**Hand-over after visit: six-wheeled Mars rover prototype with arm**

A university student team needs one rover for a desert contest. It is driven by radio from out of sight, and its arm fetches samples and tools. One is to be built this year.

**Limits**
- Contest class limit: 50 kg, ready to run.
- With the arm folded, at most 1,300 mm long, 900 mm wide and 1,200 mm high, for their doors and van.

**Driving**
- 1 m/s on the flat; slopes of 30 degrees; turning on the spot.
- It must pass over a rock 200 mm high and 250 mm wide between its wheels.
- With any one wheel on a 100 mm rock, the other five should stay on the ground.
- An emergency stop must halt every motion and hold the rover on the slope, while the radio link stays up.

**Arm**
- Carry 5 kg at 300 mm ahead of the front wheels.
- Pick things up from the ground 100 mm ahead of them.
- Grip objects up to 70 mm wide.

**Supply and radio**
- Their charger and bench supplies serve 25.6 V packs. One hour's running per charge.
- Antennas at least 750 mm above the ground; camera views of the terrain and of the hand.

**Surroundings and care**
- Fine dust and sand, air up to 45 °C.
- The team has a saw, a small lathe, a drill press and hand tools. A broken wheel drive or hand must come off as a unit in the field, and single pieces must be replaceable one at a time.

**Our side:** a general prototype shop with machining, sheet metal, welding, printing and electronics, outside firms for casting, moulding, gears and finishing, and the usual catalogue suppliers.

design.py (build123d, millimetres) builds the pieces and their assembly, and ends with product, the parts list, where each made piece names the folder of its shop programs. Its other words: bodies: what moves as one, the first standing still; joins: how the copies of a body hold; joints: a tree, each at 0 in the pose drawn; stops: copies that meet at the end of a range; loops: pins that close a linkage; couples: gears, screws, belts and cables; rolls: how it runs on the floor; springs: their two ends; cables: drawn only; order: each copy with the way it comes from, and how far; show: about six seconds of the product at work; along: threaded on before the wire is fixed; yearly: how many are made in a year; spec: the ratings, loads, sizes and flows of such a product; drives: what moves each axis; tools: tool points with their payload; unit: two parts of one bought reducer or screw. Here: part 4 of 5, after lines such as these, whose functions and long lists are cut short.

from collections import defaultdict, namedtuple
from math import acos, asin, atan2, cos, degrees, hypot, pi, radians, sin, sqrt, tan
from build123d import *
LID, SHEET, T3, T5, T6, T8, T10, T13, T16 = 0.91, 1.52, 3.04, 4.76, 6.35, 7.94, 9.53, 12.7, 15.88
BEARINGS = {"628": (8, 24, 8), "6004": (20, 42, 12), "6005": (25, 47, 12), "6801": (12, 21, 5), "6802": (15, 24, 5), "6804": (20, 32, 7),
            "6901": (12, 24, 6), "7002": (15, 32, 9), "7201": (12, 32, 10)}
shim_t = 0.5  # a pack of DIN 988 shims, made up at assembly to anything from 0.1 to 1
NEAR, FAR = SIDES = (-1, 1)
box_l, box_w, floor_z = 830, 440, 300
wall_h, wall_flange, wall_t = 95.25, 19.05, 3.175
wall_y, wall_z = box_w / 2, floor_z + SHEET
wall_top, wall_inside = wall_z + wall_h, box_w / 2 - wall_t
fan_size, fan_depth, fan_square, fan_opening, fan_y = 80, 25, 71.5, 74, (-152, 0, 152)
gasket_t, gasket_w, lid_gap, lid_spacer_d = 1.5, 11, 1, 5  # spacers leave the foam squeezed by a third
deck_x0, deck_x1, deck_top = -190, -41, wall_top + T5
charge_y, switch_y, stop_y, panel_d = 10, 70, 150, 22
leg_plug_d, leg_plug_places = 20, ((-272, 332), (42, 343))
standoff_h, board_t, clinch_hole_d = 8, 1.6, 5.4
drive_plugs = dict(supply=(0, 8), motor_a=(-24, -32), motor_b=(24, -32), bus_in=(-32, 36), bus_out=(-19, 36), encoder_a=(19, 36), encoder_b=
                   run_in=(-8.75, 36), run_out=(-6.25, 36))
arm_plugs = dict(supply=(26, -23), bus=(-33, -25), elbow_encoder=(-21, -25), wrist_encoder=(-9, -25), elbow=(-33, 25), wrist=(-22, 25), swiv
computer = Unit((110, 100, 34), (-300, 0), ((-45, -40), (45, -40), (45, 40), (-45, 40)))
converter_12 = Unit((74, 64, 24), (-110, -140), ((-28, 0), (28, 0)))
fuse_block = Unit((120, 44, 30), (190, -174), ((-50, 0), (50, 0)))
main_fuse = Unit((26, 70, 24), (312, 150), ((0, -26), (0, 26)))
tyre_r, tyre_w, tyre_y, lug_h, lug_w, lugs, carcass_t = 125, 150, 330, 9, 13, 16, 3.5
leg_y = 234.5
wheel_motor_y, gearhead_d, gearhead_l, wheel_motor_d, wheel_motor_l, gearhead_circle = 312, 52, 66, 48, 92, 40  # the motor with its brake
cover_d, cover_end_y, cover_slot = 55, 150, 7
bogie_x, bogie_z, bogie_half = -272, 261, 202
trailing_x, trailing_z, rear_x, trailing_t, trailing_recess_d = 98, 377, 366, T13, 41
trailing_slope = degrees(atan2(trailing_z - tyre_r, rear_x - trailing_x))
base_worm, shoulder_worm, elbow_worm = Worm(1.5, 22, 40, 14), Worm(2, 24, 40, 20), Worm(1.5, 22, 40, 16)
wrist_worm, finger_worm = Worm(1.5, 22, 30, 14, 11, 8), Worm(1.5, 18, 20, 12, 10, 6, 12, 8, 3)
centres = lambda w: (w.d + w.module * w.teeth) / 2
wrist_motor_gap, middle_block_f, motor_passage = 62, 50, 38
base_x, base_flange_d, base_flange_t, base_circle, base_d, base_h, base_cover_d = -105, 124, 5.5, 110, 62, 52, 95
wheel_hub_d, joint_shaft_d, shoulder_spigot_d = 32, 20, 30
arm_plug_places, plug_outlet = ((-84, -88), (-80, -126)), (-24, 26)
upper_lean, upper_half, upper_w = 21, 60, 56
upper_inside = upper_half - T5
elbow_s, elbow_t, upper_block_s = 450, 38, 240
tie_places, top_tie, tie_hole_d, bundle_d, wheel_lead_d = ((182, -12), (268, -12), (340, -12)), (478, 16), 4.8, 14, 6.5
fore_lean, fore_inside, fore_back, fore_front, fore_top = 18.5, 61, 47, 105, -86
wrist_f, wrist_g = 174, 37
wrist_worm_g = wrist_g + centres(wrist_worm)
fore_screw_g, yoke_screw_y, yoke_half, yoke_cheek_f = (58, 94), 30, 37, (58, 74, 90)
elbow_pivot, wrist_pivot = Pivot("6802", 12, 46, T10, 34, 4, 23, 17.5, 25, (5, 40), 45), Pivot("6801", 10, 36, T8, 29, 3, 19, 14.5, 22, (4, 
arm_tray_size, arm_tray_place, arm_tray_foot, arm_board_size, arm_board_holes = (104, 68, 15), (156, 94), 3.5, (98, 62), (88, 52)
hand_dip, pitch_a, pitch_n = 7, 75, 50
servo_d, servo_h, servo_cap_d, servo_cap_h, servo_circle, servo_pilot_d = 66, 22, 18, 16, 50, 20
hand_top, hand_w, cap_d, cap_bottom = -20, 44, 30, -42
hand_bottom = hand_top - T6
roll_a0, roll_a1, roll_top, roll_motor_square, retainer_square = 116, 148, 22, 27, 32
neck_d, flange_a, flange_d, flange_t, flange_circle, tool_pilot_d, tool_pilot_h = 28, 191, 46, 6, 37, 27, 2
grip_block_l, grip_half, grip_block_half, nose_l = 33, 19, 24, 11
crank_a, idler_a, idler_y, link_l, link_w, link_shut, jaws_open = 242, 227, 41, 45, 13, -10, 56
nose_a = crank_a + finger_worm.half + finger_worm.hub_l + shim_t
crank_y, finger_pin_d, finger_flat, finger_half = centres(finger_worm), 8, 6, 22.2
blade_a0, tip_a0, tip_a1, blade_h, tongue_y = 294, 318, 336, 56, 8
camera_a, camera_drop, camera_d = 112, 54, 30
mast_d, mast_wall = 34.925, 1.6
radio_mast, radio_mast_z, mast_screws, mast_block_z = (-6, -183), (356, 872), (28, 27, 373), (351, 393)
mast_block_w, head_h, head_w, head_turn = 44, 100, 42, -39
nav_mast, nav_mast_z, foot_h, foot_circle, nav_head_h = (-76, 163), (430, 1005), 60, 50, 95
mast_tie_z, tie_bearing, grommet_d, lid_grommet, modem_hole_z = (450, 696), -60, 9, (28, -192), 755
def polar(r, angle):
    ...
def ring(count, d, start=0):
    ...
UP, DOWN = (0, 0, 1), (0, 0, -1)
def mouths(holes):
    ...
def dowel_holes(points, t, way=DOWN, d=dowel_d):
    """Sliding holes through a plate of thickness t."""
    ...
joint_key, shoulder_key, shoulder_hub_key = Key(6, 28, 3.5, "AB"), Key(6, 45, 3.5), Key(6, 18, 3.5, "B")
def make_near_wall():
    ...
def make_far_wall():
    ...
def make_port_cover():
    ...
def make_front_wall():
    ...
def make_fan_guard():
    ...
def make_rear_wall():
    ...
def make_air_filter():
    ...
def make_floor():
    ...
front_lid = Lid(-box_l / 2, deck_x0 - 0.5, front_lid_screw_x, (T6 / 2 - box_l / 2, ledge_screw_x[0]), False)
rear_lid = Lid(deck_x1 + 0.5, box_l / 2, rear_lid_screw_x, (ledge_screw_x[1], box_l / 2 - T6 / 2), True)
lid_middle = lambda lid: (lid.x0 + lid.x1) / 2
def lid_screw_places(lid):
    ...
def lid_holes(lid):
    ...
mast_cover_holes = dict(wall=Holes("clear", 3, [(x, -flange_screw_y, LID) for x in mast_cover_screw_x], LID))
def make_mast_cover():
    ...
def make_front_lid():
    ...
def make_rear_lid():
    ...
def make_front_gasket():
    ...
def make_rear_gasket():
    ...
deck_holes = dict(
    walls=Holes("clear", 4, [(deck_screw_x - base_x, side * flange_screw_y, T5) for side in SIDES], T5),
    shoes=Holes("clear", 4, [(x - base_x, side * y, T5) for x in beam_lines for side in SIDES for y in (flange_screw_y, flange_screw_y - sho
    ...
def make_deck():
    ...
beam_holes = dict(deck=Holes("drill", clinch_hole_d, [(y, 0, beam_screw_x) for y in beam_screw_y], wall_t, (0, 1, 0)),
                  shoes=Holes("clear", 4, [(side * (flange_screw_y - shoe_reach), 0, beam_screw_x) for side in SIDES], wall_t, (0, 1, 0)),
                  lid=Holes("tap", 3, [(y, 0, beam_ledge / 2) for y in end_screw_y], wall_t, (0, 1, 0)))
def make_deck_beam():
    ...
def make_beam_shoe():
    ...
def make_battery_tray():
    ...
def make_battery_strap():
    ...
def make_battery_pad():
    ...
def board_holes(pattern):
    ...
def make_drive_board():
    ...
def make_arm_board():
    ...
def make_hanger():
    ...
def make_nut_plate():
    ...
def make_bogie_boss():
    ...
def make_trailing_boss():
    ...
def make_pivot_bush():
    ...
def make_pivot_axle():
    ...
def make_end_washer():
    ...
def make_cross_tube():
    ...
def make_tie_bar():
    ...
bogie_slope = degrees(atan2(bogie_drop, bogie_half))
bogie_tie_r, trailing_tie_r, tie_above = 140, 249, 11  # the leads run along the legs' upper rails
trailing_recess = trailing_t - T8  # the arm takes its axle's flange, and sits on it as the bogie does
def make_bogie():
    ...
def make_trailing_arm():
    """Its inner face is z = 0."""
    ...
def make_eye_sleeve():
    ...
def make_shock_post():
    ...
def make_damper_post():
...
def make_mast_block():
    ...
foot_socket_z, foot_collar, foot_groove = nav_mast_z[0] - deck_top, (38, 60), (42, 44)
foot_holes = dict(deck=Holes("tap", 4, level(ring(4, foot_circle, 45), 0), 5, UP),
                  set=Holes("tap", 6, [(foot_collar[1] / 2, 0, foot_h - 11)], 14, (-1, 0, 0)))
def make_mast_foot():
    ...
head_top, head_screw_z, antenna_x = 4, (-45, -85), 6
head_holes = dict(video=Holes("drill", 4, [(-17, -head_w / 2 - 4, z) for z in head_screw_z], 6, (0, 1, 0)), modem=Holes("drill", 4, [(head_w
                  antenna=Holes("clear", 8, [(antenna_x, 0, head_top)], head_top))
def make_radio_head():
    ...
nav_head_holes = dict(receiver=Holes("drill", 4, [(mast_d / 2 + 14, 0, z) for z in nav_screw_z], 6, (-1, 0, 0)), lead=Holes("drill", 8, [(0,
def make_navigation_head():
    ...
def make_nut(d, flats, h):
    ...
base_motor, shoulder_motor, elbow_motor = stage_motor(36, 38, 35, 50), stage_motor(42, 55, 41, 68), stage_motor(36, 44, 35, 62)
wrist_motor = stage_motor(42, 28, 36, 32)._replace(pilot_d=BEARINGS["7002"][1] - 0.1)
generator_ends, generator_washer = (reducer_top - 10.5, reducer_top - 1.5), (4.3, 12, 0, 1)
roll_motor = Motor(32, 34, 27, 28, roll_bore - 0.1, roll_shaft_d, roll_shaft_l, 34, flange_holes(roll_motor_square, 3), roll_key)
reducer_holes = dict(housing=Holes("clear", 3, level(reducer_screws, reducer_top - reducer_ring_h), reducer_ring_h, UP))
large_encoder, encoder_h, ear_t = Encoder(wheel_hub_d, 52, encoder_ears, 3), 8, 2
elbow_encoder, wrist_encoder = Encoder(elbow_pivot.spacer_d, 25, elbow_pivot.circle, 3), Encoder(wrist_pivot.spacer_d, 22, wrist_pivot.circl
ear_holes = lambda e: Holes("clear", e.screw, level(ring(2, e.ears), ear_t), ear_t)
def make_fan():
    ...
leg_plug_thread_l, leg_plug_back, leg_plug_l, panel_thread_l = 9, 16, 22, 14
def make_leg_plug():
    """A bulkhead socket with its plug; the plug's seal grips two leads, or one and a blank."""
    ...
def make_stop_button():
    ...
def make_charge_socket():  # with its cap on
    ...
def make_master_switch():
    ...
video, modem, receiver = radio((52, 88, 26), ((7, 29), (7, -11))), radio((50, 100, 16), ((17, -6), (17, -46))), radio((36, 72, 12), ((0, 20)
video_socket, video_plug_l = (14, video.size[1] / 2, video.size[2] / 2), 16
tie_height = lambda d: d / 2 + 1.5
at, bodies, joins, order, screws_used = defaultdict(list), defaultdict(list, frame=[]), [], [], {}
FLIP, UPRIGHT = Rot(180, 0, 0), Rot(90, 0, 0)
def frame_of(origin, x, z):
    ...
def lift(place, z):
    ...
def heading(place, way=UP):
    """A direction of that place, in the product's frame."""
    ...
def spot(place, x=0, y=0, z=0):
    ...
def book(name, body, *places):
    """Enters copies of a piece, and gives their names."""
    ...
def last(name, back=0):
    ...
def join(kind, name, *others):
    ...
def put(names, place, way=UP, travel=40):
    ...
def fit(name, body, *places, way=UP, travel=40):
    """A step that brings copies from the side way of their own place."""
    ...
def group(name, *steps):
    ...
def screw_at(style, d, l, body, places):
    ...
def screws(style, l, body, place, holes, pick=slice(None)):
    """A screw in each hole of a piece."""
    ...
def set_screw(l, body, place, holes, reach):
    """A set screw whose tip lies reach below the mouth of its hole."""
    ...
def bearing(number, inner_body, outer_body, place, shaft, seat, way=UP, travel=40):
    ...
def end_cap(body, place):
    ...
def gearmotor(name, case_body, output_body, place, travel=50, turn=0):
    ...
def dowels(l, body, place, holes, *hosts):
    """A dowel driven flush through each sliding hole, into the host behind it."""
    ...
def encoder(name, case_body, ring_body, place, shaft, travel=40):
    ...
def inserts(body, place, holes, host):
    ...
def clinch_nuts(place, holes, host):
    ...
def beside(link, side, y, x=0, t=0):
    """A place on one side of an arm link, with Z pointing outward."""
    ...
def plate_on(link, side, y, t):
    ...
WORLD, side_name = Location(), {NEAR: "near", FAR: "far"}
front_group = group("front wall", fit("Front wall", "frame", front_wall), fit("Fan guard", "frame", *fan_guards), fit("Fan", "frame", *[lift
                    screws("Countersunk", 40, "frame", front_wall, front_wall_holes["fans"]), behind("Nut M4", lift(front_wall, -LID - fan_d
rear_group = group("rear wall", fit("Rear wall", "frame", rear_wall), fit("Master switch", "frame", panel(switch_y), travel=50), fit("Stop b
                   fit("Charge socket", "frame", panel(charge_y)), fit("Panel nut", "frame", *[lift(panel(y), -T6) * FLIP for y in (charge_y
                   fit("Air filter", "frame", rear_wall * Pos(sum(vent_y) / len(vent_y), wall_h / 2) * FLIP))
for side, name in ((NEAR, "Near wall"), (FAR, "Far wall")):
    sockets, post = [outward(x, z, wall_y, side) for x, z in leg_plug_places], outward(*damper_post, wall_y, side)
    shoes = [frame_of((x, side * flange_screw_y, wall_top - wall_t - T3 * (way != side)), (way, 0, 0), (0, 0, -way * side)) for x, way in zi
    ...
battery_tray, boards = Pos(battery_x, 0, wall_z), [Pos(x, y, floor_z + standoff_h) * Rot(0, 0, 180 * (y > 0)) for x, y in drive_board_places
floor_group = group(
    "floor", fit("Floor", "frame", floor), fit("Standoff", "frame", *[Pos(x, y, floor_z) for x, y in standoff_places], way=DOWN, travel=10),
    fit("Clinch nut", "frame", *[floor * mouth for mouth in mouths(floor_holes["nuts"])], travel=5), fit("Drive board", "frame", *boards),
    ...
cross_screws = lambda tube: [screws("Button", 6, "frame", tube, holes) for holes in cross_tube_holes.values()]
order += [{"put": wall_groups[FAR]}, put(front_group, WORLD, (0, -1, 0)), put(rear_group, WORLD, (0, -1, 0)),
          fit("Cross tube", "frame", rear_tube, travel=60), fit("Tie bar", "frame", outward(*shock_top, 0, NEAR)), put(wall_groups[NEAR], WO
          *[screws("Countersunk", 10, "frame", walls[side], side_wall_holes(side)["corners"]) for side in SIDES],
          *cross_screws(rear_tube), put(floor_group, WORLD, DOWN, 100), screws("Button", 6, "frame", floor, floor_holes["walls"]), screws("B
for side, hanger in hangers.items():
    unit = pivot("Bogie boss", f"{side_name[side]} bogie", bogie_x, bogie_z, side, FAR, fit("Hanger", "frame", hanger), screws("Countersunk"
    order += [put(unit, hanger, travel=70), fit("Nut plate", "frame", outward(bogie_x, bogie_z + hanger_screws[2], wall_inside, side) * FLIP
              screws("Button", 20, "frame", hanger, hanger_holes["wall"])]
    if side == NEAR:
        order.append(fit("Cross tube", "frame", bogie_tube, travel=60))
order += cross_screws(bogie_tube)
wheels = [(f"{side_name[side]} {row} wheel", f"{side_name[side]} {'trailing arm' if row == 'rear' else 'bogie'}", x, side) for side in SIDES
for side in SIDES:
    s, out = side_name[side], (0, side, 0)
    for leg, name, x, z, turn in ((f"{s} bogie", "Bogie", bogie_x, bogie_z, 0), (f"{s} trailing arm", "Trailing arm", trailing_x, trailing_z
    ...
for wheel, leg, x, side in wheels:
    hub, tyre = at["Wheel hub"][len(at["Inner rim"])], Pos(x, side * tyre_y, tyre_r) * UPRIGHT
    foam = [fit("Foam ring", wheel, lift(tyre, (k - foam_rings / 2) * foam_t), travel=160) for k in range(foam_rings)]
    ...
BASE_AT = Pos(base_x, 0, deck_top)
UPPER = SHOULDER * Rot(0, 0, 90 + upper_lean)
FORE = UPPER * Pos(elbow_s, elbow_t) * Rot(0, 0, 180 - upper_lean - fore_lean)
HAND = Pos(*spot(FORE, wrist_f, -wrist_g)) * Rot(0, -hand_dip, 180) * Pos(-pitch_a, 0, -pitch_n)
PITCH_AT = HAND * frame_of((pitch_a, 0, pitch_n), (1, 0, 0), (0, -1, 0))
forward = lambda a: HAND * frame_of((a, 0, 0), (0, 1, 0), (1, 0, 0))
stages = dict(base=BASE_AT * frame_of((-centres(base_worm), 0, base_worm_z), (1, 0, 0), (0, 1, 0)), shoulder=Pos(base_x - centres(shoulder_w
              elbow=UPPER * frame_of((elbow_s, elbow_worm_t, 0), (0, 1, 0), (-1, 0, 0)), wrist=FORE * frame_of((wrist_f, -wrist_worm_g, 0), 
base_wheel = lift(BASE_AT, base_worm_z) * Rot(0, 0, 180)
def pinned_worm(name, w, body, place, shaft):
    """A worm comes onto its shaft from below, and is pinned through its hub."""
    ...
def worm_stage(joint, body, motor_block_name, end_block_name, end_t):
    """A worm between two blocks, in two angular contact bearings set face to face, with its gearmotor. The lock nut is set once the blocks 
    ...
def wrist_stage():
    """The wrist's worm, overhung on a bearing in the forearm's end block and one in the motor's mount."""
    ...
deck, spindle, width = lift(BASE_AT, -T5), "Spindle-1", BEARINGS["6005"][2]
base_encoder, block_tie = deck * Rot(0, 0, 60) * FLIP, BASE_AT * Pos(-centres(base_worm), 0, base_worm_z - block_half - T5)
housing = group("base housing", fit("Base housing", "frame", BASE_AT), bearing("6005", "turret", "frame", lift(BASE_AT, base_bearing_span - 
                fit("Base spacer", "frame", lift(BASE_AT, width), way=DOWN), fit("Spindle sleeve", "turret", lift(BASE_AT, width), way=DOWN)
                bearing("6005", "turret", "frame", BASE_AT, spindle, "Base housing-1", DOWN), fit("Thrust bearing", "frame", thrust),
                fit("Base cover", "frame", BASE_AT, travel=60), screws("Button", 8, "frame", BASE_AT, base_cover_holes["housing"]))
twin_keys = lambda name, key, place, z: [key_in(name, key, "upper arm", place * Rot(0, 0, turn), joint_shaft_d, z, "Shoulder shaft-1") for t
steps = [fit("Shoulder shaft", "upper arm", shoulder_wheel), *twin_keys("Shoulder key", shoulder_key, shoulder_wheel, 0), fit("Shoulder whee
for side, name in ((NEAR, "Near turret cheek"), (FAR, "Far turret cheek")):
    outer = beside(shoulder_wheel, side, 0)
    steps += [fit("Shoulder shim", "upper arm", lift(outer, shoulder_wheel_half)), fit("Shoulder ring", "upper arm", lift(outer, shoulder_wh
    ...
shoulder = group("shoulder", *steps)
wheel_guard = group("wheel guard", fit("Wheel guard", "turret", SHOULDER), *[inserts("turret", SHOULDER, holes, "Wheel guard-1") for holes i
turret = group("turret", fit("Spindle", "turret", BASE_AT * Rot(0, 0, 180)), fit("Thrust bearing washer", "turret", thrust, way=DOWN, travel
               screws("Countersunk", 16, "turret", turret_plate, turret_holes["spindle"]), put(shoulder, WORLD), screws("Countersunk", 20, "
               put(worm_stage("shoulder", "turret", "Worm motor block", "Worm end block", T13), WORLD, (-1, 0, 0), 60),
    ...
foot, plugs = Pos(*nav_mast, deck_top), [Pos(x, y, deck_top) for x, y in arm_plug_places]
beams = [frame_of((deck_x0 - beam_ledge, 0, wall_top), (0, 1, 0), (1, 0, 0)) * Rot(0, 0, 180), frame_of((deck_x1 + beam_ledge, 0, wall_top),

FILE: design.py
deck_group = group(
    "deck", fit("Deck", "frame", deck), fit("Plate grommet", "frame", lift(foot, -T5), travel=12),
    encoder("Large encoder", "frame", "turret", base_encoder, "Base wheel-1"), screws("Cap", 6, "frame", base_encoder, ear_holes(large_encoder)), fit("Base wheel", "turret", base_wheel, way=DOWN, travel=50),
    put(worm_stage("base", "frame", "Worm motor block", "Worm end block", T13), WORLD, (-1, 0, 0), 70),
    dowels(12, "frame", deck, deck_holes["block_dowels"], "Worm motor block-2", "Worm end block-2"), screws("Countersunk", 12, "frame", deck, deck_holes["blocks"]),
    put(housing, WORLD), dowels(10, "frame", BASE_AT, base_holes["dowels"], "Deck-1", "Deck-1"), screws("Button", 10, "frame", BASE_AT, base_holes["deck"]),
    fit("Mast foot", "frame", foot), screws("Countersunk", 10, "frame", deck, deck_holes["foot"]), fit("Arm plug", "frame", *plugs),
    fit("Panel nut", "frame", *[lift(plug, -T5) * FLIP for plug in plugs]),
    put(turret, WORLD, travel=110), fit("Joint key", "turret", BASE_AT * Rot(0, 0, 180) * Pos(joint_shaft_d / 2 - joint_key.depth, 0, spindle_key_z), way=DOWN, travel=32),
    *end_cap("turret", lift(base_wheel, -base_worm.face / 2) * FLIP),
    fit("Block tie plate", "frame", block_tie, way=DOWN), dowels(12, "frame", block_tie, block_tie_holes["dowels"], "Worm motor block-2", "Worm end block-2"),
    screws("Countersunk", 12, "frame", block_tie, block_tie_holes["blocks"]),
    fit("Deck beam", "frame", *beams, way=(0, 1, 0)), *[clinch_nuts(beam, beam_holes["deck"], f"Deck beam-{k}") for k, beam in enumerate(beams, 1)],
    screws("Button", 10, "frame", deck, deck_holes["beams"]))
order += [put(deck_group, WORLD, travel=80), screws("Button", 10, "frame", deck, deck_holes["walls"]), screws("Button", 12, "frame", deck, deck_holes["shoes"])]

upper_plates = {side: plate_on(UPPER, side, upper_inside, T5) for side in SIDES}
elbow_stage = worm_stage("elbow", "upper arm", "Upper motor block", "Upper end block", T16)
for side, name in ((FAR, "Far upper plate"), (NEAR, "Near upper plate")):
    order += [fit(name, "upper arm", upper_plates[side], way=(0, 0, -side), travel=15), screws("Cap", 12, "upper arm", upper_plates[side], upper_plate_holes(side)["hub"])]
    if side == FAR:
        order += [put(elbow_stage, UPPER), fit("Upper cross block", "upper arm", lift(stages["elbow"], elbow_s - upper_block_s) * FLIP, way=(0, 1, 0))]
    order += [dowels(12, "upper arm", upper_plates[side], upper_plate_holes(side)["dowels"], "Upper motor block-1", "Upper end block-1"),
              screws("Countersunk", 12, "upper arm", upper_plates[side], upper_plate_holes(side)["blocks"])]
order += [fit("Bundle tie", "upper arm", *[UPPER * Pos(s, t, upper_half) for s, t in tie_places], travel=10),
          fit("Long bundle tie", "upper arm", UPPER * Pos(*top_tie, upper_half) * Rot(0, 0, 90 - upper_lean), travel=10)]
join("press", "Near upper plate-1", "Bundle tie-1", "Bundle tie-2", "Bundle tie-3", "Long bundle tie-1")


def pivot_head(joint, pivot, place, parent, child, encoder_size):
    """A worm wheel dowelled between two cheeks, with hub, bearings, distance sleeve and spacers; the encoder is on the -Z side of place."""
    title, width, outside, (d, l) = joint.capitalize(), BEARINGS[pivot.bearing][2], pivot.hub_half + pivot.cheek_t, pivot.dowel
    steps = [fit(f"{title} wheel", child, place), fit(f"{title} hub", child, place), fit(f"{title} sleeve", parent, place),
             fit(f"Dowel {d}x{l}", child, *[place * Pos(x, y, -l / 2) for x, y in pivot_dowels(pivot)], travel=l)]
    join("press", last(f"{title} wheel"), *steps[-1]["put"])
    for side in SIDES:
        face = beside(place, side, outside)
        steps += [fit(f"{title} cheek", child, plate_on(place, side, pivot.hub_half, pivot.cheek_t), way=(0, 0, -side), travel=15),
                  screw_at("Cap", pivot.screw, 4 * pivot.screw + 4, child, [face * Pos(x, y) for x, y in ring(4, pivot.circle)]),
                  bearing(pivot.bearing, parent, child, lift(face, -width), None, last(f"{title} cheek"), travel=10), fit(f"{title} spacer", parent, face, travel=10)]
    ears = face * Rot(0, 0, -pivot.ear_angle)
    return steps + [encoder(f"{title} encoder", child, parent, ears, last(f"{title} spacer"), 50), screws("Cap", 8, child, ears, ear_holes(encoder_size))]


def pivot_axle(joint, place, parent, half):
    return [fit(f"{joint.capitalize()} axle", parent, place, travel=2 * half + 5), *[step for side in SIDES for step in end_cap(parent, beside(place, side, half))]]


# ---- wrist
swivel_lid, swivel_case = lift(HAND, lid_bottom), lift(HAND, swivel_floor)
wrist = group("wrist", *pivot_head("wrist", wrist_pivot, PITCH_AT, "forearm", "wrist", wrist_encoder), put(book("Swivel lid", "wrist", swivel_lid), HAND, DOWN),
              screws("Countersunk", 10, "wrist", swivel_lid, swivel_lid_holes["cheeks"]))
roll, hand_plate, retainer, bracket = forward(roll_a0), lift(HAND, hand_bottom), forward(roll_a1), HAND * Pos(camera_a, 0, hand_bottom)
roll_case, width = roll * FLIP, BEARINGS["6804"][2]
roll_bearing = lambda z: bearing("6804", "gripper", "hand", lift(roll, z), "Neck-1", "Roll housing-1", DOWN)
neck = group("neck", fit("Neck", "gripper", roll), fit("Roll retainer", "hand", retainer, way=DOWN), roll_bearing(roll_l - width),
             fit("Roll spacer", "hand", lift(roll, roll_seat_z + width), way=DOWN), roll_bearing(roll_seat_z), fit("Shaft circlip", "gripper", lift(roll, roll_seat_z - 1.2), way=DOWN, travel=20))
join("snap", last("Shaft circlip"), "Neck-1")
roll_unit = group("roll unit", fit("Roll housing", "hand", roll), put(neck, roll), screws("Button", 8, "hand", retainer, retainer_holes["housing"]),
                  gearmotor("Roll gearmotor", "hand", "gripper", roll_case), screws("Cap", 10, "hand", roll_case, roll_motor.holes))
camera = group("wrist camera", fit("Camera bracket", "hand", bracket), inserts("hand", bracket, bracket_holes["inserts"], "Camera bracket-1"),
               fit("Wrist camera", "hand", forward(camera_a - 26) * Pos(0, hand_bottom - camera_drop)))
join("glue", "Wrist camera-1", "Camera bracket-1")
drum = group("drum", fit("Drum", "hand", lift(HAND, hand_top)), inserts("hand", lift(HAND, hand_top), drum_holes["inserts"], "Drum-1"))
hand = group("hand", fit("Hand plate", "hand", hand_plate), put(camera, HAND, DOWN), screws("Button", 10, "hand", hand_plate, hand_plate_holes["camera"]), put(drum, HAND),
             screws("Button", 10, "hand", hand_plate, hand_plate_holes["drum"]), put(roll_unit, HAND), screws("Countersunk", 12, "hand", hand_plate, hand_plate_holes["roll"]))
reducer = book("Swivel reducer", "wrist", HAND) + book("Swivel reducer output", "hand", HAND) + book("Wave generator", "swivel rotor", HAND)
generator_face = lift(HAND, generator_ends[0]) * FLIP
swivel = group("swivel", fit("Swivel housing", "wrist", HAND), *[screws("Button", 6, "wrist", HAND, holes) for holes in swivel_side_holes.values()],
               gearmotor("Swivel servo", "wrist", "swivel rotor", swivel_case), screws("Countersunk", 8, "wrist", HAND, swivel_holes["servo"]),
               put(reducer, HAND, DOWN), screws("Cap", 20, "wrist", HAND, reducer_holes["housing"]), fit("Generator washer", "swivel rotor", generator_face, travel=12),
               screw_at("Button", 4, 8, "swivel rotor", [lift(generator_face, generator_washer[3])]), put(wrist, HAND), screws("Countersunk", 10, "wrist", swivel_lid, swivel_lid_holes["housing"]),
               put(hand, HAND, DOWN, 70), fit("Swivel cap", "hand", HAND, way=DOWN), screws("Button", 16, "hand", HAND, swivel_cap_holes["reducer"]))

# ---- forearm
yoke = FORE * frame_of((0, -yoke_g, 0), (1, 0, 0), (0, -1, 0))
elbow = group("elbow", *pivot_head("elbow", elbow_pivot, FORE, "upper arm", "forearm", elbow_encoder), fit("Yoke plate", "forearm", yoke),
              screws("Countersunk", 12, "forearm", yoke, yoke_holes["cheeks"]))
steps = [{"put": wrist_stage()}, fit("Fore middle block", "forearm", lift(stages["wrist"], wrist_f - middle_block_f - T16))]
for side in SIDES:
    steps.append(fit("Fore plate", "forearm", plate_on(FORE, side, fore_inside, T5), way=(0, 0, -side)))
    if side == NEAR:
        steps.append(fit("Fore top block", "forearm", lift(stages["wrist"], wrist_f - fore_top - T16), way=(-1, 0, 0), travel=70))
    steps += [dowels(12, "forearm", beside(FORE, side, fore_half, fore_block_places[2], -wrist_worm_g), dowel_holes([(0, 0, 0)], T5), "Fore end block-1"),
              screw_at("Button", 5, 12, "forearm", [beside(FORE, side, fore_half, f, -g) for f in fore_block_places for g in fore_screw_g])]
arm_tray = FORE * Pos(arm_tray_place[0], -arm_tray_place[1], fore_half)
arm_board = lift(arm_tray, arm_tray_foot + tray_wall + tray_post_h)
tray = group("arm tray", fit("Arm tray", "forearm", arm_tray), inserts("forearm", arm_tray, arm_tray_holes["inserts"], "Arm tray-1"))
forearm = group("forearm", *steps, put(elbow, FORE, (0, 1, 0)), screws("Cap", 12, "forearm", yoke, yoke_holes["blocks"]), put(swivel, FORE, (0.3, 1, 0), 50),
                *pivot_axle("wrist", FORE * Pos(wrist_f, -wrist_g), "forearm", fore_half), put(tray, FORE), screws("Button", 10, "forearm", arm_tray, arm_tray_holes["plate"]),
                fit("Arm board", "forearm", arm_board), screws("Button", 5, "forearm", arm_board, board_holes(arm_board_holes)["screws"]),
                fit("Bundle tie", "forearm", FORE * Pos(*fore_tie, fore_half), travel=10))
join("press", "Fore plate-1", last("Bundle tie"))
order += [put(forearm, UPPER, (0, 1, 0), 80), *pivot_axle("elbow", FORE, "upper arm", upper_half)]

# ---- gripper
GRIP, grip_block, nose = HAND * Pos(flange_a, 0, 0), forward(flange_a), forward(nose_a)
finger_worm_turn = 70  # with the jaws shut
grip_motor_at, finger_worm_at = lift(grip_block, grip_motor_z) * FLIP, forward(crank_a) * FLIP * Rot(0, 0, finger_worm_turn)
worm_drive = group("finger worm", fit("Finger shaft", "finger worm", finger_worm_at), *pinned_worm("Finger worm", finger_worm, "finger worm", finger_worm_at, "Finger shaft-1"),
                   bearing(rear_bearing, "finger worm", "gripper", lift(finger_worm_at, finger_collar_z), "Finger shaft-1", "Grip block-1", travel=10),
                   fit("Nose shim", "finger worm", lift(nose, -shim_t), travel=12), bearing(nose_bearing, "finger worm", "gripper", nose, "Finger shaft-1", "Nose block-1", travel=12))
steps = [fit("Grip block", "gripper", grip_block), fit("Dowel 4x12", "gripper", grip_block * Pos(*tool_dowel, 0.5 - flange_t), way=DOWN),
         gearmotor("Grip gearmotor", "gripper", "finger worm", grip_motor_at, turn=finger_worm_turn), screws("Cap", 8, "gripper", grip_block, grip_block_holes["motor"]),
         put(worm_drive, grip_block), fit("Nose block", "gripper", nose)]
join("press", "Grip block-1", "Dowel 4x12-1")
fingers = {side: [GRIP * Pos(x, -side * y, 0) * Rot(0, 0, -side * link_shut) for x, y in finger_pivots] for side in SIDES}
for plate in (lift(GRIP, -grip_half) * FLIP, lift(GRIP, grip_half)):
    steps += [fit("Grip plate", "gripper", plate, travel=8), screws("Button", 8, "gripper", plate, grip_plate_holes["blocks"]),
              screws("Countersunk", 8, "gripper", plate, grip_plate_holes["nose"])]
for side in SIDES:
    s, jaw = side_name[side], GRIP if side == NEAR else GRIP * FLIP
    blade, (crank, idler) = jaw * frame_of((0, tongue_y, 0), (1, 0, 0), (0, 1, 0)), fingers[side]
    finger = group(f"{s} jaw", fit("Jaw", f"{s} jaw", jaw), fit("Blade", f"{s} jaw", blade), screws("Countersunk", 12, f"{s} jaw", blade, blade_holes["jaw"]),
                   fit("Jaw tip", f"{s} jaw", blade, way=(1, 0, 0)), fit("Jaw pad", f"{s} jaw", lift(blade, grip_z - jaw_pad_t), way=DOWN, travel=5))
    join("glue", last("Jaw tip"), last("Blade"), last("Jaw pad"))
    steps += [put(book("Finger wheel", f"{s} crank", crank * Rot(0, 0, finger_wheel_turn)), GRIP, (0, -side, 0)), fit("Crank pin", f"{s} crank", crank, travel=55),
              put(book("Spring pin 3x14", f"{s} crank", crank * Pos(0, finger_hub_d / 2, cross_pin_n) * UPRIGHT), crank, (0, -side, 0), 18), fit("Finger pin", f"{s} idler", idler, travel=55)]
    join("press", last("Spring pin 3x14"), last("Crank pin"))
    links, link_names = [(f"{s} crank", crank), (f"{s} idler", idler)], ("Finger link", "Idler link")
    steps += [fit(name, body, plate_on(link, FAR, finger_half, T3), way=DOWN, travel=8) for name, (body, link) in zip(link_names, links)]
    steps += [put(finger, GRIP, (1, 0, 0)), *[fit("Finger pin", body, link * Pos(link_l, 0, 0), travel=55) for body, link in links]]
    steps += [fit(name, body, plate_on(link, NEAR, finger_half, T3), travel=8) for name, (body, link) in zip(link_names, links)]
    steps += [screw_at("Button", 4, 8, body, [beside(link, end, finger_half + T3, x) for x in (0, link_l)]) for body, link in links for end in SIDES]
order.append(put(group("gripper", *steps), grip_block, travel=50))
for side in SIDES:
    pair = screw_at("Cap", 4, 16, "gripper", [roll * Pos(x, y, neck_end - flange_t) * FLIP for x, y in tool_screws if x * side > 0])
    order.append({"put": pair["put"], "path": [[pair["travel"] * v for v in pair["from"]], [60 * v for v in heading(roll, (side, 0, 0))]]})

# ---- lids and masts
lid_at = lambda lid: Pos(lid_middle(lid), 0, wall_top)
radio_at, nav_at = Pos(*radio_mast, radio_mast_z[0]), Pos(*nav_mast, nav_mast_z[0])
radio_head, nav_head = Pos(*radio_mast, radio_mast_z[1]) * Rot(0, 0, head_turn), Pos(*nav_mast, nav_mast_z[1]) * Rot(0, 0, head_turn)
video_at, modem_at = radio_head * frame_of((-24, -head_w / 2 - 4, -74), (1, 0, 0), (0, -1, 0)), radio_head * frame_of((head_w / 2 + 4, 0, -39), (0, 1, 0), (1, 0, 0))
receiver_at, rod_at = nav_head * frame_of((mast_d / 2 + 14, 0, -40), (0, 1, 0), (1, 0, 0)), radio_head * Pos(antenna_x, 0, head_top)
video_aerial = Pos(*spot(video_at, -17, video.size[1] / 2, video.size[2] / 2)) * Rot(0, 0, head_turn)
video_plug = video_at * Pos(video_socket[0], -video_socket[1], video_socket[2]) * UPRIGHT
whip = Pos(*spot(modem_at, 0, modem.size[1] / 2, modem.size[2] / 2)) * Rot(0, 0, head_turn)
order += [fit("Mast cover", "frame", Pos(0, 0, wall_top), travel=10), screws("Button", 5, "frame", Pos(0, 0, wall_top), mast_cover_holes["wall"]),
          fit("Radio mast", "frame", radio_at, travel=60),
          {"put": set_screw(8, "frame", mast_block, mast_block_holes["set"], 25 - mast_d / 2)["put"], "path": [[0, 35, 0], [0, 0, 60]]}]
for name, lid in (("Front", front_lid), ("Rear", rear_lid)):
    spacers = fit("Lid spacer", "frame", *[lid_at(lid) * Pos(x, y) for x, y in lid_screw_places(lid)], way=DOWN, travel=5)
    sealed = group(f"{name.lower()} lid", fit(f"{name} lid", "frame", lift(lid_at(lid), lid_gap)), fit(f"{name} gasket", "frame", lid_at(lid), way=DOWN, travel=10), spacers)
    join("glue", f"{name} gasket-1", f"{name} lid-1", *spacers["put"])
    order += [put(sealed, WORLD, travel=10), screws("Button", 6, "frame", lift(lid_at(lid), lid_gap), lid_holes(lid)["walls"])]
order += [fit("Grommet", "frame", Pos(*lid_grommet, wall_top), travel=8), fit("Mast tie", "frame", *[Pos(*radio_mast, z) * Rot(0, 0, tie_bearing) for z in mast_tie_z], travel=470),
          fit("Mast grommet", "frame", lift(radio_at * mouths(radio_mast_holes["lead"])[0], -T3), travel=10),
          *[fit(name, "frame", radio_at * frame_of((x, y, z), UP, (*polar(1, bearing), 0)), travel=10) for name in ("Rivet nut", "Mast camera") for x, y, z, bearing in camera_studs()]]
join("press", "Radio mast-1", "Rivet nut-1", "Rivet nut-2")  # they are upset behind the wall
join("tie", "Radio mast-1", "Mast tie-1", "Mast tie-2")
radios = group("radio head", fit("Radio head", "frame", radio_head), *[inserts("frame", radio_head, head_holes[k], "Radio head-1") for k in ("video", "modem")],
               fit("Rod antenna", "frame", rod_at), fit("Antenna nut", "frame", lift(rod_at, -head_top) * FLIP, travel=110),
               put(book("Video transmitter", "frame", video_at) + book("Video aerial", "frame", video_aerial) + book("Video plug", "frame", video_plug), video_at),
               screws("Button", 30, "frame", video_at, video.holes), put(book("Modem", "frame", modem_at) + book("Whip", "frame", whip), modem_at), screws("Button", 20, "frame", modem_at, modem.holes))

navigation = group("navigation mast", fit("Navigation mast", "frame", nav_at), fit("Navigation head", "frame", nav_head, travel=100),
                   inserts("frame", nav_head, nav_head_holes["receiver"], "Navigation head-1"), fit("Receiver", "frame", receiver_at), screws("Button", 16, "frame", receiver_at, receiver.holes))
join("glue", "Radio head-1", "Radio mast-1")
join("glue", "Navigation head-1", "Navigation mast-1")
order += [put(radios, WORLD, travel=130), put(navigation, WORLD), set_screw(12, "frame", foot, foot_holes["set"], (foot_collar[1] - mast_d) / 2)]


# ================================================================ cables
def on(body, place=WORLD):
    """Gives points of a place that move with a body."""
    return lambda x, y, z: (body, (place * Pos(x, y, z)).position)


def bent(corners, radius):
    """The ends of a lead that is laid through corners, and both ends of each bend: body, point, direction."""
    ways = [(b[1] - a[1]).normalized() for a, b in zip(corners, corners[1:])]
    runs = [(b[1] - a[1]).length for a, b in zip(corners, corners[1:])]
    needs = [0] + [tan(radians(a.get_angle(b)) / 2) for a, b in zip(ways, ways[1:])] + [0]
    stops = [(*corners[0], ways[0])]
    for k, (body, corner) in enumerate(corners[1:-1], 1):
        back = needs[k] * min(radius, *[runs[j] / (needs[j] + needs[j + 1] + 1e-9) for j in (k - 1, k)])
        stops += [(body, corner - ways[k - 1] * back, ways[k - 1]), (body, corner + ways[k] * back, ways[k])]
    stops.append((*corners[-1], ways[-1]))
    return [stop for stop, before in zip(stops, [None] + stops) if before is None or (stop[1] - before[1]).length > 1.5]


def strand(stops, offset, angle, lay=260):
    """One lead of a bundle that is twisted once in each lay."""
    side, laid = stops[0][2].cross(Vector(0.1, 1, 0.2)), []
    for (body, point, way), before in zip(stops, stops[:1] + stops):
        side = (side - way * side.dot(way)).normalized()
        angle += 360 * (point - before[1]).length / lay
        out = side.rotate(Axis((0, 0, 0), way), angle)
        laid.append((body, point + out * offset, (way + way.cross(out) * (2 * pi * offset / lay)).normalized()))
    return laid


def cable(d, colour, stops):
    return {"d": d, "finish": f"{colour} plastic", "through": [[body, [round(v, 2) for v in point], [round(v, 4) for v in way]] for body, point, way in stops]}


def lead(d, colour, *corners):
    return cable(d, colour, bent(corners, 9 * d))


def from_plug(body, board, plug, height):
    """The two corners of a lead that rises from a board's plug."""
    return [on(body, board)(*plug, z) for z in (board_t, board_t + height)]


def to_plug(*plug):
    return from_plug(*plug)[::-1]


box, up_turret, up_arm, down_arm = on("frame"), on("turret"), on("upper arm", UPPER), on("forearm", FORE)
by_wrist, by_hand, by_gripper = on("wrist", HAND), on("hand", HAND), on("gripper", HAND)
near_board, far_board, rear_board, base_board = [lambda plug, height, board=board: from_plug("frame", board, drive_plugs[plug], height) for board in boards]
arm_plug = lambda plug, height: from_plug("forearm", arm_board, arm_plugs[plug], height)
RED, DARK, PALE, BROWN, PINK = "#a8281e", "#1a1a1a", "#d8c8b0", "#7a4428", "#d0a090"
top_of = lambda unit: wall_z + unit.size[2]
switch_back, switch_z, fuse_top, plug_foot = box_l / 2 - 44, wall_z + wall_h / 2, top_of(fuse_block), deck_top - 20
fuse_front, fuse_back, charge_back = fuse_block.place[0] - fuse_block.size[0] / 2, fuse_block.place[0] + fuse_block.size[0] / 2, box_l / 2 - 20


def wheel_leads(wheel, start):
    """From a drive board to the leg's plug; from there along the leg's upper rail and into the motor's cover."""
    name, leg, x, side = wheel
    row, rear = name.split()[1], "trailing" in leg
    plug_x, plug_z = leg_plug_places[rear]
    plug_x += {"front": -3.6, "middle": 3.6, "rear": 0}[row]
    pivot_x, pivot_z = (trailing_x, trailing_z) if rear else (bogie_x, bogie_z)
    slope, way = trailing_slope if rear else bogie_slope, -1 if row == "front" else 1
    fixed = lambda u, y, z: box(u, side * y, z)
    along = lambda r, above, y: on(leg)(pivot_x + way * (polar(r, -slope)[0] + polar(above, 90 - slope)[0]), side * y, pivot_z + polar(r, -slope)[1] + polar(above, 90 - slope)[1])
    inside, tie = leg_y - trailing_recess * rear - tie_height(wheel_lead_d + 0.2), trailing_tie_r if rear else bogie_tie_r
    slot_y = side * (cover_end_y - trailing_recess * rear + cover_lead_z)
    if rear:
        loop = [fixed(plug_x, 266, plug_z), along(-8, -12, 266), along(30, 42, 258), along(72, 28, 233), along(150, 27, 233), along(195, 26, inside - 1)]
    else:
        loop = [fixed(plug_x, 266, plug_z), fixed(plug_x + way * 40, 258, plug_z - 20), along(42, 52, 229), along(84, tie_above + 6, inside - 1)]
    end = [along(tie - 24, tie_above, inside), along(tie + 4, tie_above, inside), along(tie + 22, tie_above, inside), on(leg)(x - way * 26, slot_y, tyre_r + 72), on(leg)(x, slot_y, tyre_r + 60),
           on(leg)(x, slot_y, tyre_r + wheel_motor_d / 2)]
    return [lead(wheel_lead_d, DARK, *start, fixed(plug_x, 180, plug_z), fixed(plug_x, wall_y - leg_plug_back, plug_z)),
            lead(wheel_lead_d, PINK if rear else BROWN, fixed(plug_x, wall_y + leg_plug_l, plug_z), *loop, *end)]


# The arm's bundle leaves its plug in a service loop for the base, bows at shoulder and elbow, and parts at the arm board
tied = upper_half + tie_height(bundle_d)
plug_mouth = lambda k, y=0: box(arm_plug_places[k][0] + plug_outlet[0], arm_plug_places[k][1] + y, deck_top + plug_outlet[1])
bundle = bent([plug_mouth(0), box(-124, -88, deck_top + plug_outlet[1]), box(-156, -88, 418), box(-200, -72, 416), up_turret(-196, -52, 455), up_turret(-128, -76, 462), up_turret(-132, -80, 500), up_turret(-182, -78, 525),
               up_turret(-160, -82, 570), up_arm(62, -42, 92), up_arm(128, -44, 84), up_arm(150, -12, tied), up_arm(215, -12, tied), up_arm(300, -12, tied), up_arm(372, -12, tied),
               up_arm(420, -20, tied + 5), up_arm(467, -12, tied + 2), up_arm(*top_tie, tied), up_arm(488, 42, tied + 2), down_arm(-52, -58, 88), down_arm(-30, -96, 84),
               down_arm(30, -76, fore_half + tie_height(bundle_d)), down_arm(68, -76, fore_half + tie_height(bundle_d))], 60)


def arm_lead(k, d, colour, *corners):
    stops = strand(bundle, 4.3, 72 * k)
    body, point, way = stops[-1]
    return cable(d, colour, stops + bent([(body, point), (body, point + way * 14), *corners], 9 * d)[1:])


def round_mast(z0, z1, turns, bearing):
    """Corners of a lead that winds down the radio mast."""
    count = round(8 * turns)
    return [on("frame", Pos(*radio_mast))(*polar((mast_d / 2 + 2.2) / cos(pi * turns / count), bearing + 360 * turns * k / count), z0 + (z1 - z0) * k / count) for k in range(count + 1)]


by_video, by_modem, by_receiver = on("frame", video_at), on("frame", modem_at), on("frame", receiver_at)
in_radio_mast, in_nav_mast = on("frame", Pos(*radio_mast)), on("frame", Pos(*nav_mast))
through_tie = lambda z: [in_radio_mast(*polar(mast_d / 2 + 2.2, tie_bearing), z + rise) for rise in (15, 2, -10)]
by_camera = [on("frame", place) for place in at["Mast camera"]]


def down_mast(k, bottom):
    """Corners of one of three leads that pass the grommet and hang inside the radio mast."""
    (x, rise), y = polar(1.6, 90 + 120 * k), 4 if k else -1
    return [in_radio_mast(x, depth, modem_hole_z + rise) for depth in (46, mast_d / 2 - 2, y)] + [in_radio_mast(x, y, z) for z in (700, 350, bottom)]


# Rails
#   25.6 V, 60 A: battery, main fuse, master switch; from there the contactor feeds the drives' fuses, and a second feed the other fuses
#   12 V, 10 A: converter, for three fans (0.5 A), video transmitter and mast cameras (0.7 A), modem (0.4 A), wrist camera (0.2 A)
#   5 V, 5 A: converter, for computer and receiver (3.1 A); each board makes 5 V, 1 A for its controller and angle sensors
#   25.6 V, 1.3 A, the run line: second feed, 3 A fuse, stop button; from there the contactor's coil, and on each drive board the brake coils, gate drivers and controller
#   No motor can feed the run line back: the button shuts the brakes and all bridges by itself, opens the contactor, and leaves computer and radios on
#   Each drive board clamps the drives' rail with a 5 kW suppressor diode from 31 V; its controller reads the rail, and shuts the brakes above 30 V
#   The charge socket, fused for 15 A, is wired between main fuse and master switch, so that the battery charges with the rover shut and switched off
# Drivers
#   Drive boards 1 to 3: two wheel motors each, 11 A peak a motor and 50 A for all six, 25 A fuse; a four-core lead to each, 1.5 mm2 for the motor and 0.25 for its brake
#   Drive board 4: base motor held to 2.6 A and shoulder motor to 3.7 A, their two encoders; the shoulder's leads pass the second arm plug
#   One half of a bridge switches while the other stays low: at 11 A its three capacitors share 5.5 A of ripple at most, and bear 9
#   Each motor's current is read at 150 mV an ampere, or 31 steps of the controller's converter, and limited by the pulse width
#   Arm board: elbow 3.2 A, wrist 2.1 A, roll 0.6 A, jaws 0.7 A, and their four encoders; supply (1.5 A) and bus for the swivel's servo; 10 A fuse
#   After a time set by test it cuts the elbow to 2.1 A and the wrist to 1.4 A
#   RS-485 runs from the computer through all five boards to the servo
#   The leads of the base, shoulder, elbow and wrist encoders end in JST PH plugs, 2 mm pitch; those of the bus in JST XH plugs, 2.5 mm pitch
# Without power springs shut the brakes of the wheels and the swivel, and the worms hold base, shoulder, elbow, pitch and jaws
cables = [
    # battery, main fuse, master switch, contactor, fuse block and back
    lead(6, RED, box(265, 115, 358), box(265, 180, 358), box(312, 180, 358), box(312, 180, top_of(main_fuse))),
    lead(6, RED, box(312, 120, top_of(main_fuse)), box(312, 120, 355), box(326, 75, 353), box(switch_back, 75, switch_z + 3)),
    lead(6, RED, box(switch_back, 65, switch_z + 2), box(340, 62, 346), box(340, -50, 342)),
    lead(6, RED, box(340, -110, 340), box(340, -166, 320), box(fuse_back, -166, 320)),
    lead(6, DARK, box(150, -115, 360), box(150, -157, 360), box(150, -157, fuse_top)),
    # second feed; stop button and contactor's coil
    lead(3.5, RED, box(switch_back, 70, switch_z - 6), box(352, 70, 338), box(304, 30, 320), box(304, -157, 310), box(fuse_back, -157, 310)),
    lead(2.5, RED, box(fuse_back, -190, 310), box(392, -190, 310), box(392, 110, 310), box(352, 146, 330), box(352, 146, switch_z), box(switch_back, 146, switch_z)),
    lead(2.5, RED, box(switch_back, 154, switch_z), box(344, 154, switch_z), box(344, 140, 310), box(362, 60, 310), box(362, -50, 310)),
    lead(2.5, DARK, box(360, -110, 312), box(360, -182, 312), box(fuse_back, -182, 312)),
    # the run line, from the stop button through the four drive boards
    lead(2.5, RED, box(switch_back, 154, switch_z - 4), box(338, 156, switch_z - 4), box(338, 200, 336), box(124, 200, 334), box(62, 54, 334), *rear_board("run_in", 24)[::-1]),
    lead(2.5, RED, *rear_board("run_out", 15), *base_board("run_out", 15)[::-1]),
    lead(2.5, RED, *base_board("run_in", 22), box(6, -16, 330), box(-24, -10, 310), box(-170, -44, 313), box(-236, -74, 319), box(-280, -80, 344), *near_board("run_out", 34)[::-1]),
    lead(2.5, RED, *near_board("run_in", 46), *far_board("run_in", 46)[::-1]),
    # charge socket
    lead(4, RED, box(charge_back, charge_y, switch_z + 4), box(350, charge_y, switch_z + 6), box(350, 68, switch_z + 10), box(switch_back, 68, switch_z + 8)),
    lead(4, DARK, box(charge_back, charge_y, switch_z - 4), box(380, charge_y, switch_z - 4), box(380, -30, 330), box(380, -174, 322), box(fuse_back, -174, 326)),
    # fuse block to the four drive boards, the arm and the converters
    lead(6, DARK, box(fuse_front, -191, 320), box(-205, -191, 320), box(-250, -122, 350), *near_board("supply", 42)[::-1]),
    lead(6, DARK, box(fuse_front, -182, 320), box(-180, -182, 320), box(-222, -110, 330), box(-222, 60, 345), box(-255, 117, 352), *far_board("supply", 42)[::-1]),
    lead(6, DARK, box(fuse_front, -173, 324), box(108, -173, 324), box(108, 67, 346), *rear_board("supply", 42)[::-1]),
    lead(6, DARK, box(fuse_front, -164, 310), box(94, -164, 310), box(94, -80, 345), *base_board("supply", 42)[::-1]),
    lead(5, RED, box(163, -191, fuse_top), box(163, -191, 352), box(110, -150, 352), box(30, -156, 354), box(-12, -150, 341), box(-44, -112, 341), box(-80, -91, 346), box(-80, -91, plug_foot)),
    lead(4, DARK, box(fuse_front, -174, 307), box(-20, -174, 307), box(-45, -162, 312), box(-73, -162, 312)),
    lead(4, DARK, box(fuse_front, -156, 307), box(115, -156, 307), box(115, 140, 307), box(-80, 140, 310)),
    # 12 V to fans and wrist camera; 5 V to the computer
    lead(3, DARK, box(-147, -160, 310), box(-215, -160, 306), box(-240, -182, 306), box(-362, -182, 306), box(-362, -152, switch_z), box(fan_depth + LID + T6 - box_l / 2, -152, switch_z)),
    lead(3, DARK, box(-147, -120, 306), box(-200, -120, 306), box(-236, -66, 306), box(-366, -66, 306), box(-366, 0, switch_z), box(fan_depth + LID + T6 - box_l / 2, 0, switch_z)),
    lead(3, DARK, box(-147, -113, 312), box(-190, -113, 312), box(-190, 66, 306), box(-364, 66, 306), box(-364, 152, switch_z), box(fan_depth + LID + T6 - box_l / 2, 152, switch_z)),
    lead(3, BROWN, box(-100, -112, top_of(converter_12)), box(-100, -112, 345), box(-88, -92, 360), box(-88, -92, plug_foot)),
    lead(4, RED, box(-140, 130, 314), box(-175, 130, 314), box(-175, 36, 318), box(-245, 36, 318)),
    # RS-485 from the computer through the drive boards to the arm
    lead(3, PALE, box(-332, -46, top_of(computer)), box(-332, -46, 352), *near_board("bus_in", 42)[::-1]),
    lead(3, PALE, *near_board("bus_out", 52), *far_board("bus_out", 52)[::-1]),
    lead(3, PALE, *far_board("bus_in", 24), box(-200, 89, 330), box(-20, 39, 330), *rear_board("bus_out", 24)[::-1]),
    lead(3, PALE, *rear_board("bus_in", 32), *base_board("bus_out", 32)[::-1]),
    lead(3, PALE, *base_board("bus_in", 26), box(-80, -84, 338), box(-80, -84, plug_foot)),
    # wheel motors
    *wheel_leads(wheels[0], near_board("motor_a", 40) + [box(-312, -174, 348)]), *wheel_leads(wheels[1], near_board("motor_b", 44)),
    *wheel_leads(wheels[2], rear_board("motor_b", 48) + [box(-10, 40, 358), box(-10, -100, 346), box(42, -140, 343)]),
    *wheel_leads(wheels[3], far_board("motor_b", 40) + [box(-312, 174, 348)]), *wheel_leads(wheels[4], far_board("motor_a", 44)), *wheel_leads(wheels[5], rear_board("motor_a", 34)),
    # base motor and encoder; shoulder motor and encoder by way of the second plug
    lead(4, RED, *base_board("motor_a", 22), box(-40, -60, 322), box(-40, 100, 330), box(-70, 122, 368), on("frame", stages["base"])(35 / 2 + 20, 0, 122), on("frame", stages["base"])(35 / 2, 0, 122)),
    lead(3, PALE, *base_board("encoder_a", 26), box(-20, -24, 338), box(-52, -10, 340), box(-56, -10, 391), box(base_x + 24, -10, 391)),
    lead(4, RED, *base_board("motor_b", 26), box(0, -128, 336), box(-76, -128, 340), box(-76, -128, plug_foot)),
    lead(3, PALE, *base_board("encoder_b", 18), box(72, -122, 326), box(-20, -136, 326), box(-60, -122, 332), box(-84, -122, 346), box(-84, -122, plug_foot)),
    # The shoulder motor's lead lies in the outer service loop, which winds round the base's cover as the arm swings to the far side
    lead(4, DARK, plug_mouth(1, -3), box(-170, -142, 410), box(-300, -116, 408), box(-300, 10, 410), up_turret(-204, 10, 450), up_turret(-186, 4, 600), up_turret(-200, 0, 660),
         up_turret(base_x - centres(shoulder_worm) - shoulder_motor.motor_d / 2, 0, 664)),
    lead(3, DARK, plug_mouth(1, 3), box(-170, -128, 410), box(-258, -96, 408), box(-260, 34, 412), up_turret(-180, 62, 470), up_turret(-140, 42, 478), up_turret(-118, 42, 500)),
    # up the arm: plus, minus, RS-485, the wrist camera's supply and video
    arm_lead(0, 4.5, RED, down_arm(120, -100, 122), *to_plug("forearm", arm_board, (arm_plugs["supply"][0] + 3.6, arm_plugs["supply"][1]), 42)),
    arm_lead(1, 4.5, DARK, down_arm(116, -106, 114), *to_plug("forearm", arm_board, (arm_plugs["supply"][0] - 3.6, arm_plugs["supply"][1]), 34)),
    arm_lead(2, 4, PALE, down_arm(96, -100, 106), *arm_plug("bus", 28)[::-1]),
    arm_lead(3, 4, BROWN, down_arm(110, -84, 130), down_arm(205, -80, 124), by_hand(52, 74, 10), by_hand(14, 52, -50), by_hand(24, 4, -84), by_hand(camera_a - 26, 4, hand_bottom - camera_drop)),
    arm_lead(4, 4, DARK, down_arm(108, -72, 126), down_arm(200, -72, 120), by_hand(46, 70, 14), by_hand(8, 48, -50), by_hand(18, -4, -88), by_hand(camera_a - 26, -4, hand_bottom - camera_drop)),
    # from the arm board: elbow motor and encoder, wrist motor and encoder, swivel, roll, jaws
    # The last two hang in service loops: with the swivel at -90 the way round the wrist is 240 to the roll motor and 360 to the grip motor, and each lead is about 100 longer
    lead(3.5, DARK, *arm_plug("elbow", 22), down_arm(70, -40, 84), down_arm(-4, -22, 76), up_arm(452, 12, 74), up_arm(390, 14, 72), up_arm(310, 8, 82), up_arm(306, elbow_worm_t, 50), up_arm(306, elbow_worm_t, elbow_motor.motor_d / 2)),
    lead(3, DARK, *arm_plug("elbow_encoder", 14), down_arm(135, -142, 88), down_arm(112, -130, 30), down_arm(104, -116, -40), down_arm(100, -60, -42), down_arm(104, -24, -44), down_arm(40, -14, -40),
         down_arm(24, -20, -26), down_arm(9, -9, -26)),
    lead(3.5, RED, *arm_plug("wrist", 32), down_arm(70, -58, 104), down_arm(36, -62, 92), down_arm(34, -64, 44), down_arm(41, -68, wrist_motor.motor_d / 2)),
    lead(3, DARK, *arm_plug("wrist_encoder", 22), down_arm(204, -136, 104), down_arm(236, -88, 80), by_wrist(pitch_a + 38, 30, pitch_n + 12), by_wrist(pitch_a + 9.5, 23, pitch_n + 5.5)),
    lead(4, PINK, *arm_plug("swivel", 26), down_arm(146, -14, 104), by_wrist(-22, 56, 92), by_wrist(-14, 0, 88), by_wrist(0, 0, 66), by_wrist(0, 0, swivel_floor + servo_h + servo_cap_h)),
    lead(4, DARK, *arm_plug("roll", 28), down_arm(158, -36, 110), down_arm(150, 14, 104), by_wrist(-44, 96, 44), by_wrist(-30, 92, -4), by_hand(22, 92, -14), by_hand(64, 70, 0),
         by_hand(64, roll_motor.motor_d / 2, 0)),
    lead(3.5, DARK, *arm_plug("grip", 24), down_arm(226, -70, 108), by_hand(66, 104, -12), by_hand(72, 84, -76), by_hand(120, 50, -80), by_gripper(190, 24, -92), by_gripper(236, 6, -74),
         by_gripper(222, 0, -46), by_gripper(roll_a0 + neck_lead_z, 0, -44), by_gripper(roll_a0 + neck_lead_z, 0, -grip_motor_d / 2)),
    # masts: 12 V to the video transmitter, its two cameras and the wrist camera's video; the modem's data and its 12 V; the antenna, the receiver
    lead(4, DARK, on("frame", video_plug)(0, 0, video_plug_l), on("frame", video_plug)(0, 0, video_plug_l + 12), in_radio_mast(*polar(30, tie_bearing - 19), 722), *through_tie(mast_tie_z[1]),
         *round_mast(mast_tie_z[1] - 14, mast_tie_z[0] + 19, 3, tie_bearing)[1:-1], *through_tie(mast_tie_z[0]), box(*lid_grommet, 408), box(*lid_grommet, 380), box(*lid_grommet, 336), box(-40, -186, 330), box(-73, -166, 320)),
    lead(3, DARK, by_video(0, -video.size[1] / 2, 13), by_video(0, -76, 24), by_camera[0](46, 0, 22), by_camera[0](18, 0, 10)),
    lead(3, DARK, by_video(22, -video.size[1] / 2, 20), by_video(22, -66, 20), by_camera[1](-40, 0, 14), by_camera[1](-18, 0, 10)),
    lead(2.6, DARK, by_video(-14, -video.size[1] / 2, 8), by_video(-14, -62, 8), in_radio_mast(-34, 46, modem_hole_z - 12), *down_mast(1, 338), box(-60, -96, 336), box(-88, -84, 344), box(-88, -84, plug_foot)),
    lead(2.6, DARK, by_modem(14, -modem.size[1] / 2, 8), by_modem(14, -74, 8), in_radio_mast(30, 46, modem_hole_z + 3), *down_mast(0, 333), box(-60, -104, 333), box(-170, -70, 330), box(-200, -20, 322), box(-245, -20, 322)),
    lead(2.6, RED, by_modem(8, -modem.size[1] / 2, 8), by_modem(8, -80, 8), in_radio_mast(30, 46, modem_hole_z - 3), *down_mast(2, 320), box(-40, -152, 320), box(-73, -152, 320)),
    lead(3, DARK, on("frame", rod_at)(0, 0, -12), on("frame", rod_at)(0, 0, -40), in_radio_mast(-4, -5, 770), in_radio_mast(-4, -5, 328), box(-64, -100, 328), box(-170, -62, 324), box(-196, -8, 314), box(-245, -8, 314)),
    lead(4, DARK, by_receiver(0, receiver.size[1] / 2, 6), by_receiver(0, 70, 6), in_nav_mast(0, 0, nav_mast_z[1] + 26), in_nav_mast(0, 0, 336), box(-160, 150, 340), box(-205, 20, 340), box(-228, 20, 326), box(-245, 20, 326)),
]


def copies(name, piece):
    return [place * piece for place in at[name]]


if __name__ == "__main__":
    assembly = Compound(children=[
        *copies("Front wall", make_front_wall()),  # Front wall
        *copies("Fan guard", make_fan_guard()),  # Fan guard

        *copies("Rear wall", make_rear_wall()),  # Rear wall
        *copies("Air filter", make_air_filter()),  # Air filter
        *copies("Near wall", make_near_wall()),  # Near wall
        *copies("Damper post", make_damper_post()),  # Damper post
        *copies("Mast block", make_mast_block()),  # Mast block
        *copies("Mast plate", make_mast_plate()),  # Mast plate
        *copies("Port cover", make_port_cover()),  # Port cover
        *copies("Beam shoe", make_beam_shoe()),  # Beam shoe
        *copies("Far wall", make_far_wall()),  # Far wall
        *copies("Floor", make_floor()),  # Floor
        *copies("Drive board", make_drive_board()),  # Drive board
        *copies("Battery tray", make_battery_tray()),  # Battery tray
        *copies("Battery pad", make_battery_pad()),  # Battery pad
        *copies("Battery strap", make_battery_strap()),  # Battery strap
        *copies("Bogie boss", make_bogie_boss()),  # Bogie boss
        *copies("Pivot bush", make_pivot_bush()),  # Pivot bush
        *copies("Pivot axle", make_pivot_axle()),  # Pivot axle
        *copies("End washer", make_end_washer()),  # End washer
        *copies("Trailing boss", make_trailing_boss()),  # Trailing boss
        *copies("Cross tube", make_cross_tube()),  # Cross tube
        *copies("Tie bar", make_tie_bar()),  # Tie bar
        *copies("Hanger", make_hanger()),  # Hanger
        *copies("Nut plate", make_nut_plate()),  # Nut plate
        *copies("Bogie", make_bogie()),  # Bogie
        *copies("Wheel axle", make_wheel_axle()),  # Wheel axle
        *copies("Bearing housing", make_bearing_housing()),  # Bearing housing
        *copies("Motor sleeve", make_motor_sleeve()),  # Motor sleeve
        *copies("Wheel hub", make_wheel_hub()),  # Wheel hub
        *copies("Motor cover", make_motor_cover()),  # Motor cover
        *copies("Trailing arm", make_trailing_arm()),  # Trailing arm
        *copies("Damper clamp", make_damper_clamp()),  # Damper clamp
        *copies("Eye sleeve", make_eye_sleeve()),  # Eye sleeve
        *copies("Shock post", make_shock_post()),  # Shock post
        *copies("Inner rim", make_inner_rim()),  # Inner rim
        *copies("Foam ring", make_foam_ring()),  # Foam ring
        *copies("Outer rim", make_outer_rim()),  # Outer rim
        *copies("Base housing", make_base_housing()),  # Base housing
        *copies("Base spacer", make_base_spacer()),  # Base spacer
        *copies("Spindle sleeve", make_spindle_sleeve()),  # Spindle sleeve
        *copies("Base cover", make_base_cover()),  # Base cover
        *copies("Shoulder shaft", make_shoulder_shaft()),  # Shoulder shaft
        *copies("Shoulder wheel", make_shoulder_wheel()),  # Shoulder wheel
        *copies("Shoulder ring", make_shoulder_ring()),  # Shoulder ring
        *copies("Near turret cheek", make_near_turret_cheek()),  # Near turret cheek
        *copies("Shoulder hub", make_shoulder_hub()),  # Shoulder hub
        *copies("Far turret cheek", make_far_turret_cheek()),  # Far turret cheek
        *copies("Wheel guard", make_wheel_guard()),  # Wheel guard
        *copies("Spindle", make_spindle()),  # Spindle
        *copies("Base wheel", make_base_wheel()),  # Base wheel
        *copies("Turret plate", make_turret_plate()),  # Turret plate
        *copies("Worm shaft", make_worm_shaft()),  # Worm shaft
        *copies("Worm end block", make_worm_end_block()),  # Worm end block
        *copies("Worm motor block", make_worm_motor_block()),  # Worm motor block
        *copies("Worm guard", make_worm_guard()),  # Worm guard
        *copies("Block tie plate", make_block_tie_plate()),  # Block tie plate
        *copies("Deck", make_deck()),  # Deck
        *copies("Mast foot", make_mast_foot()),  # Mast foot
        *copies("Deck beam", make_deck_beam()),  # Deck beam
        *copies("Upper end block", make_upper_end_block()),  # Upper end block
        *copies("Upper motor block", make_upper_motor_block()),  # Upper motor block
        *copies("Far upper plate", make_far_upper_plate()),  # Far upper plate
        *copies("Upper cross block", make_upper_cross_block()),  # Upper cross block
        *copies("Near upper plate", make_near_upper_plate()),  # Near upper plate
        *copies("Wrist cheek", make_wrist_cheek()),  # Wrist cheek
        *copies("Wrist wheel", make_wrist_wheel()),  # Wrist wheel
        *copies("Wrist spacer", make_wrist_spacer()),  # Wrist spacer
        *copies("Wrist sleeve", make_wrist_sleeve()),  # Wrist sleeve
        *copies("Wrist hub", make_wrist_hub()),  # Wrist hub
        *copies("Swivel lid", make_swivel_lid()),  # Swivel lid
        *copies("Neck", make_neck()),  # Neck
        *copies("Roll retainer", make_roll_retainer()),  # Roll retainer
        *copies("Roll spacer", make_roll_spacer()),  # Roll spacer
        *copies("Roll housing", make_roll_housing()),  # Roll housing
        *copies("Camera bracket", make_camera_bracket()),  # Camera bracket
        *copies("Drum", make_drum()),  # Drum
        *copies("Hand plate", make_hand_plate()),  # Hand plate
        *copies("Swivel housing", make_swivel_housing()),  # Swivel housing
        *copies("Swivel cap", make_swivel_cap()),  # Swivel cap
        *copies("Elbow cheek", make_elbow_cheek()),  # Elbow cheek
        *copies("Elbow wheel", make_elbow_wheel()),  # Elbow wheel
        *copies("Elbow spacer", make_elbow_spacer()),  # Elbow spacer
        *copies("Elbow sleeve", make_elbow_sleeve()),  # Elbow sleeve
        *copies("Elbow hub", make_elbow_hub()),  # Elbow hub
        *copies("Yoke plate", make_yoke_plate()),  # Yoke plate
        *copies("Wrist worm shaft", make_wrist_worm_shaft()),  # Wrist worm shaft
        *copies("Fore end block", make_fore_end_block()),  # Fore end block
        *copies("Wrist motor mount", make_wrist_motor_mount()),  # Wrist motor mount
        *copies("Fore middle block", make_fore_middle_block()),  # Fore middle block
        *copies("Fore plate", make_fore_plate()),  # Fore plate
        *copies("Fore top block", make_fore_top_block()),  # Fore top block
        *copies("Arm tray", make_arm_tray()),  # Arm tray
        *copies("Wrist axle", make_wrist_axle()),  # Wrist axle
        *copies("Arm board", make_arm_board()),  # Arm board
        *copies("Elbow axle", make_elbow_axle()),  # Elbow axle
        *copies("Grip block", make_grip_block()),  # Grip block
        *copies("Nose block", make_nose_block()),  # Nose block
        *copies("Finger shaft", make_finger_shaft()),  # Finger shaft
        *copies("Grip plate", make_grip_plate()),  # Grip plate
        *copies("Jaw", make_jaw()),  # Jaw
        *copies("Blade", make_blade()),  # Blade
        *copies("Jaw tip", make_jaw_tip()),  # Jaw tip
        *copies("Jaw pad", make_jaw_pad()),  # Jaw pad
        *copies("Crank pin", make_crank_pin()),  # Crank pin
        *copies("Finger wheel", make_finger_wheel()),  # Finger wheel
        *copies("Finger pin", make_finger_pin()),  # Finger pin
        *copies("Finger link", make_finger_link()),  # Finger link
        *copies("Idler link", make_idler_link()),  # Idler link
        *copies("Mast cover", make_mast_cover()),  # Mast cover
        *copies("Radio mast", make_radio_mast()),  # Radio mast
        *copies("Front gasket", make_front_gasket()),  # Front gasket
        *copies("Front lid", make_front_lid()),  # Front lid
        *copies("Rear gasket", make_rear_gasket()),  # Rear gasket
        *copies("Rear lid", make_rear_lid()),  # Rear lid
        *copies("Radio head", make_radio_head()),  # Radio head
        *copies("Navigation mast", make_navigation_mast()),  # Navigation mast
        *copies("Navigation head", make_navigation_head()),  # Navigation head
        *copies("Fan", make_fan()),  # Fan
        *copies("Master switch", make_master_switch()),  # Master switch
        *copies("Stop button", make_stop_button()),  # Stop button
        *copies("Panel nut", make_nut(panel_d, 27, 5)),  # Panel nut
        *copies("Charge socket", make_charge_socket()),  # Charge socket
        *copies("Leg plug", make_leg_plug()),  # Leg plug
        *copies("Leg plug nut", make_nut(leg_plug_d, 24, 4)),  # Leg plug nut
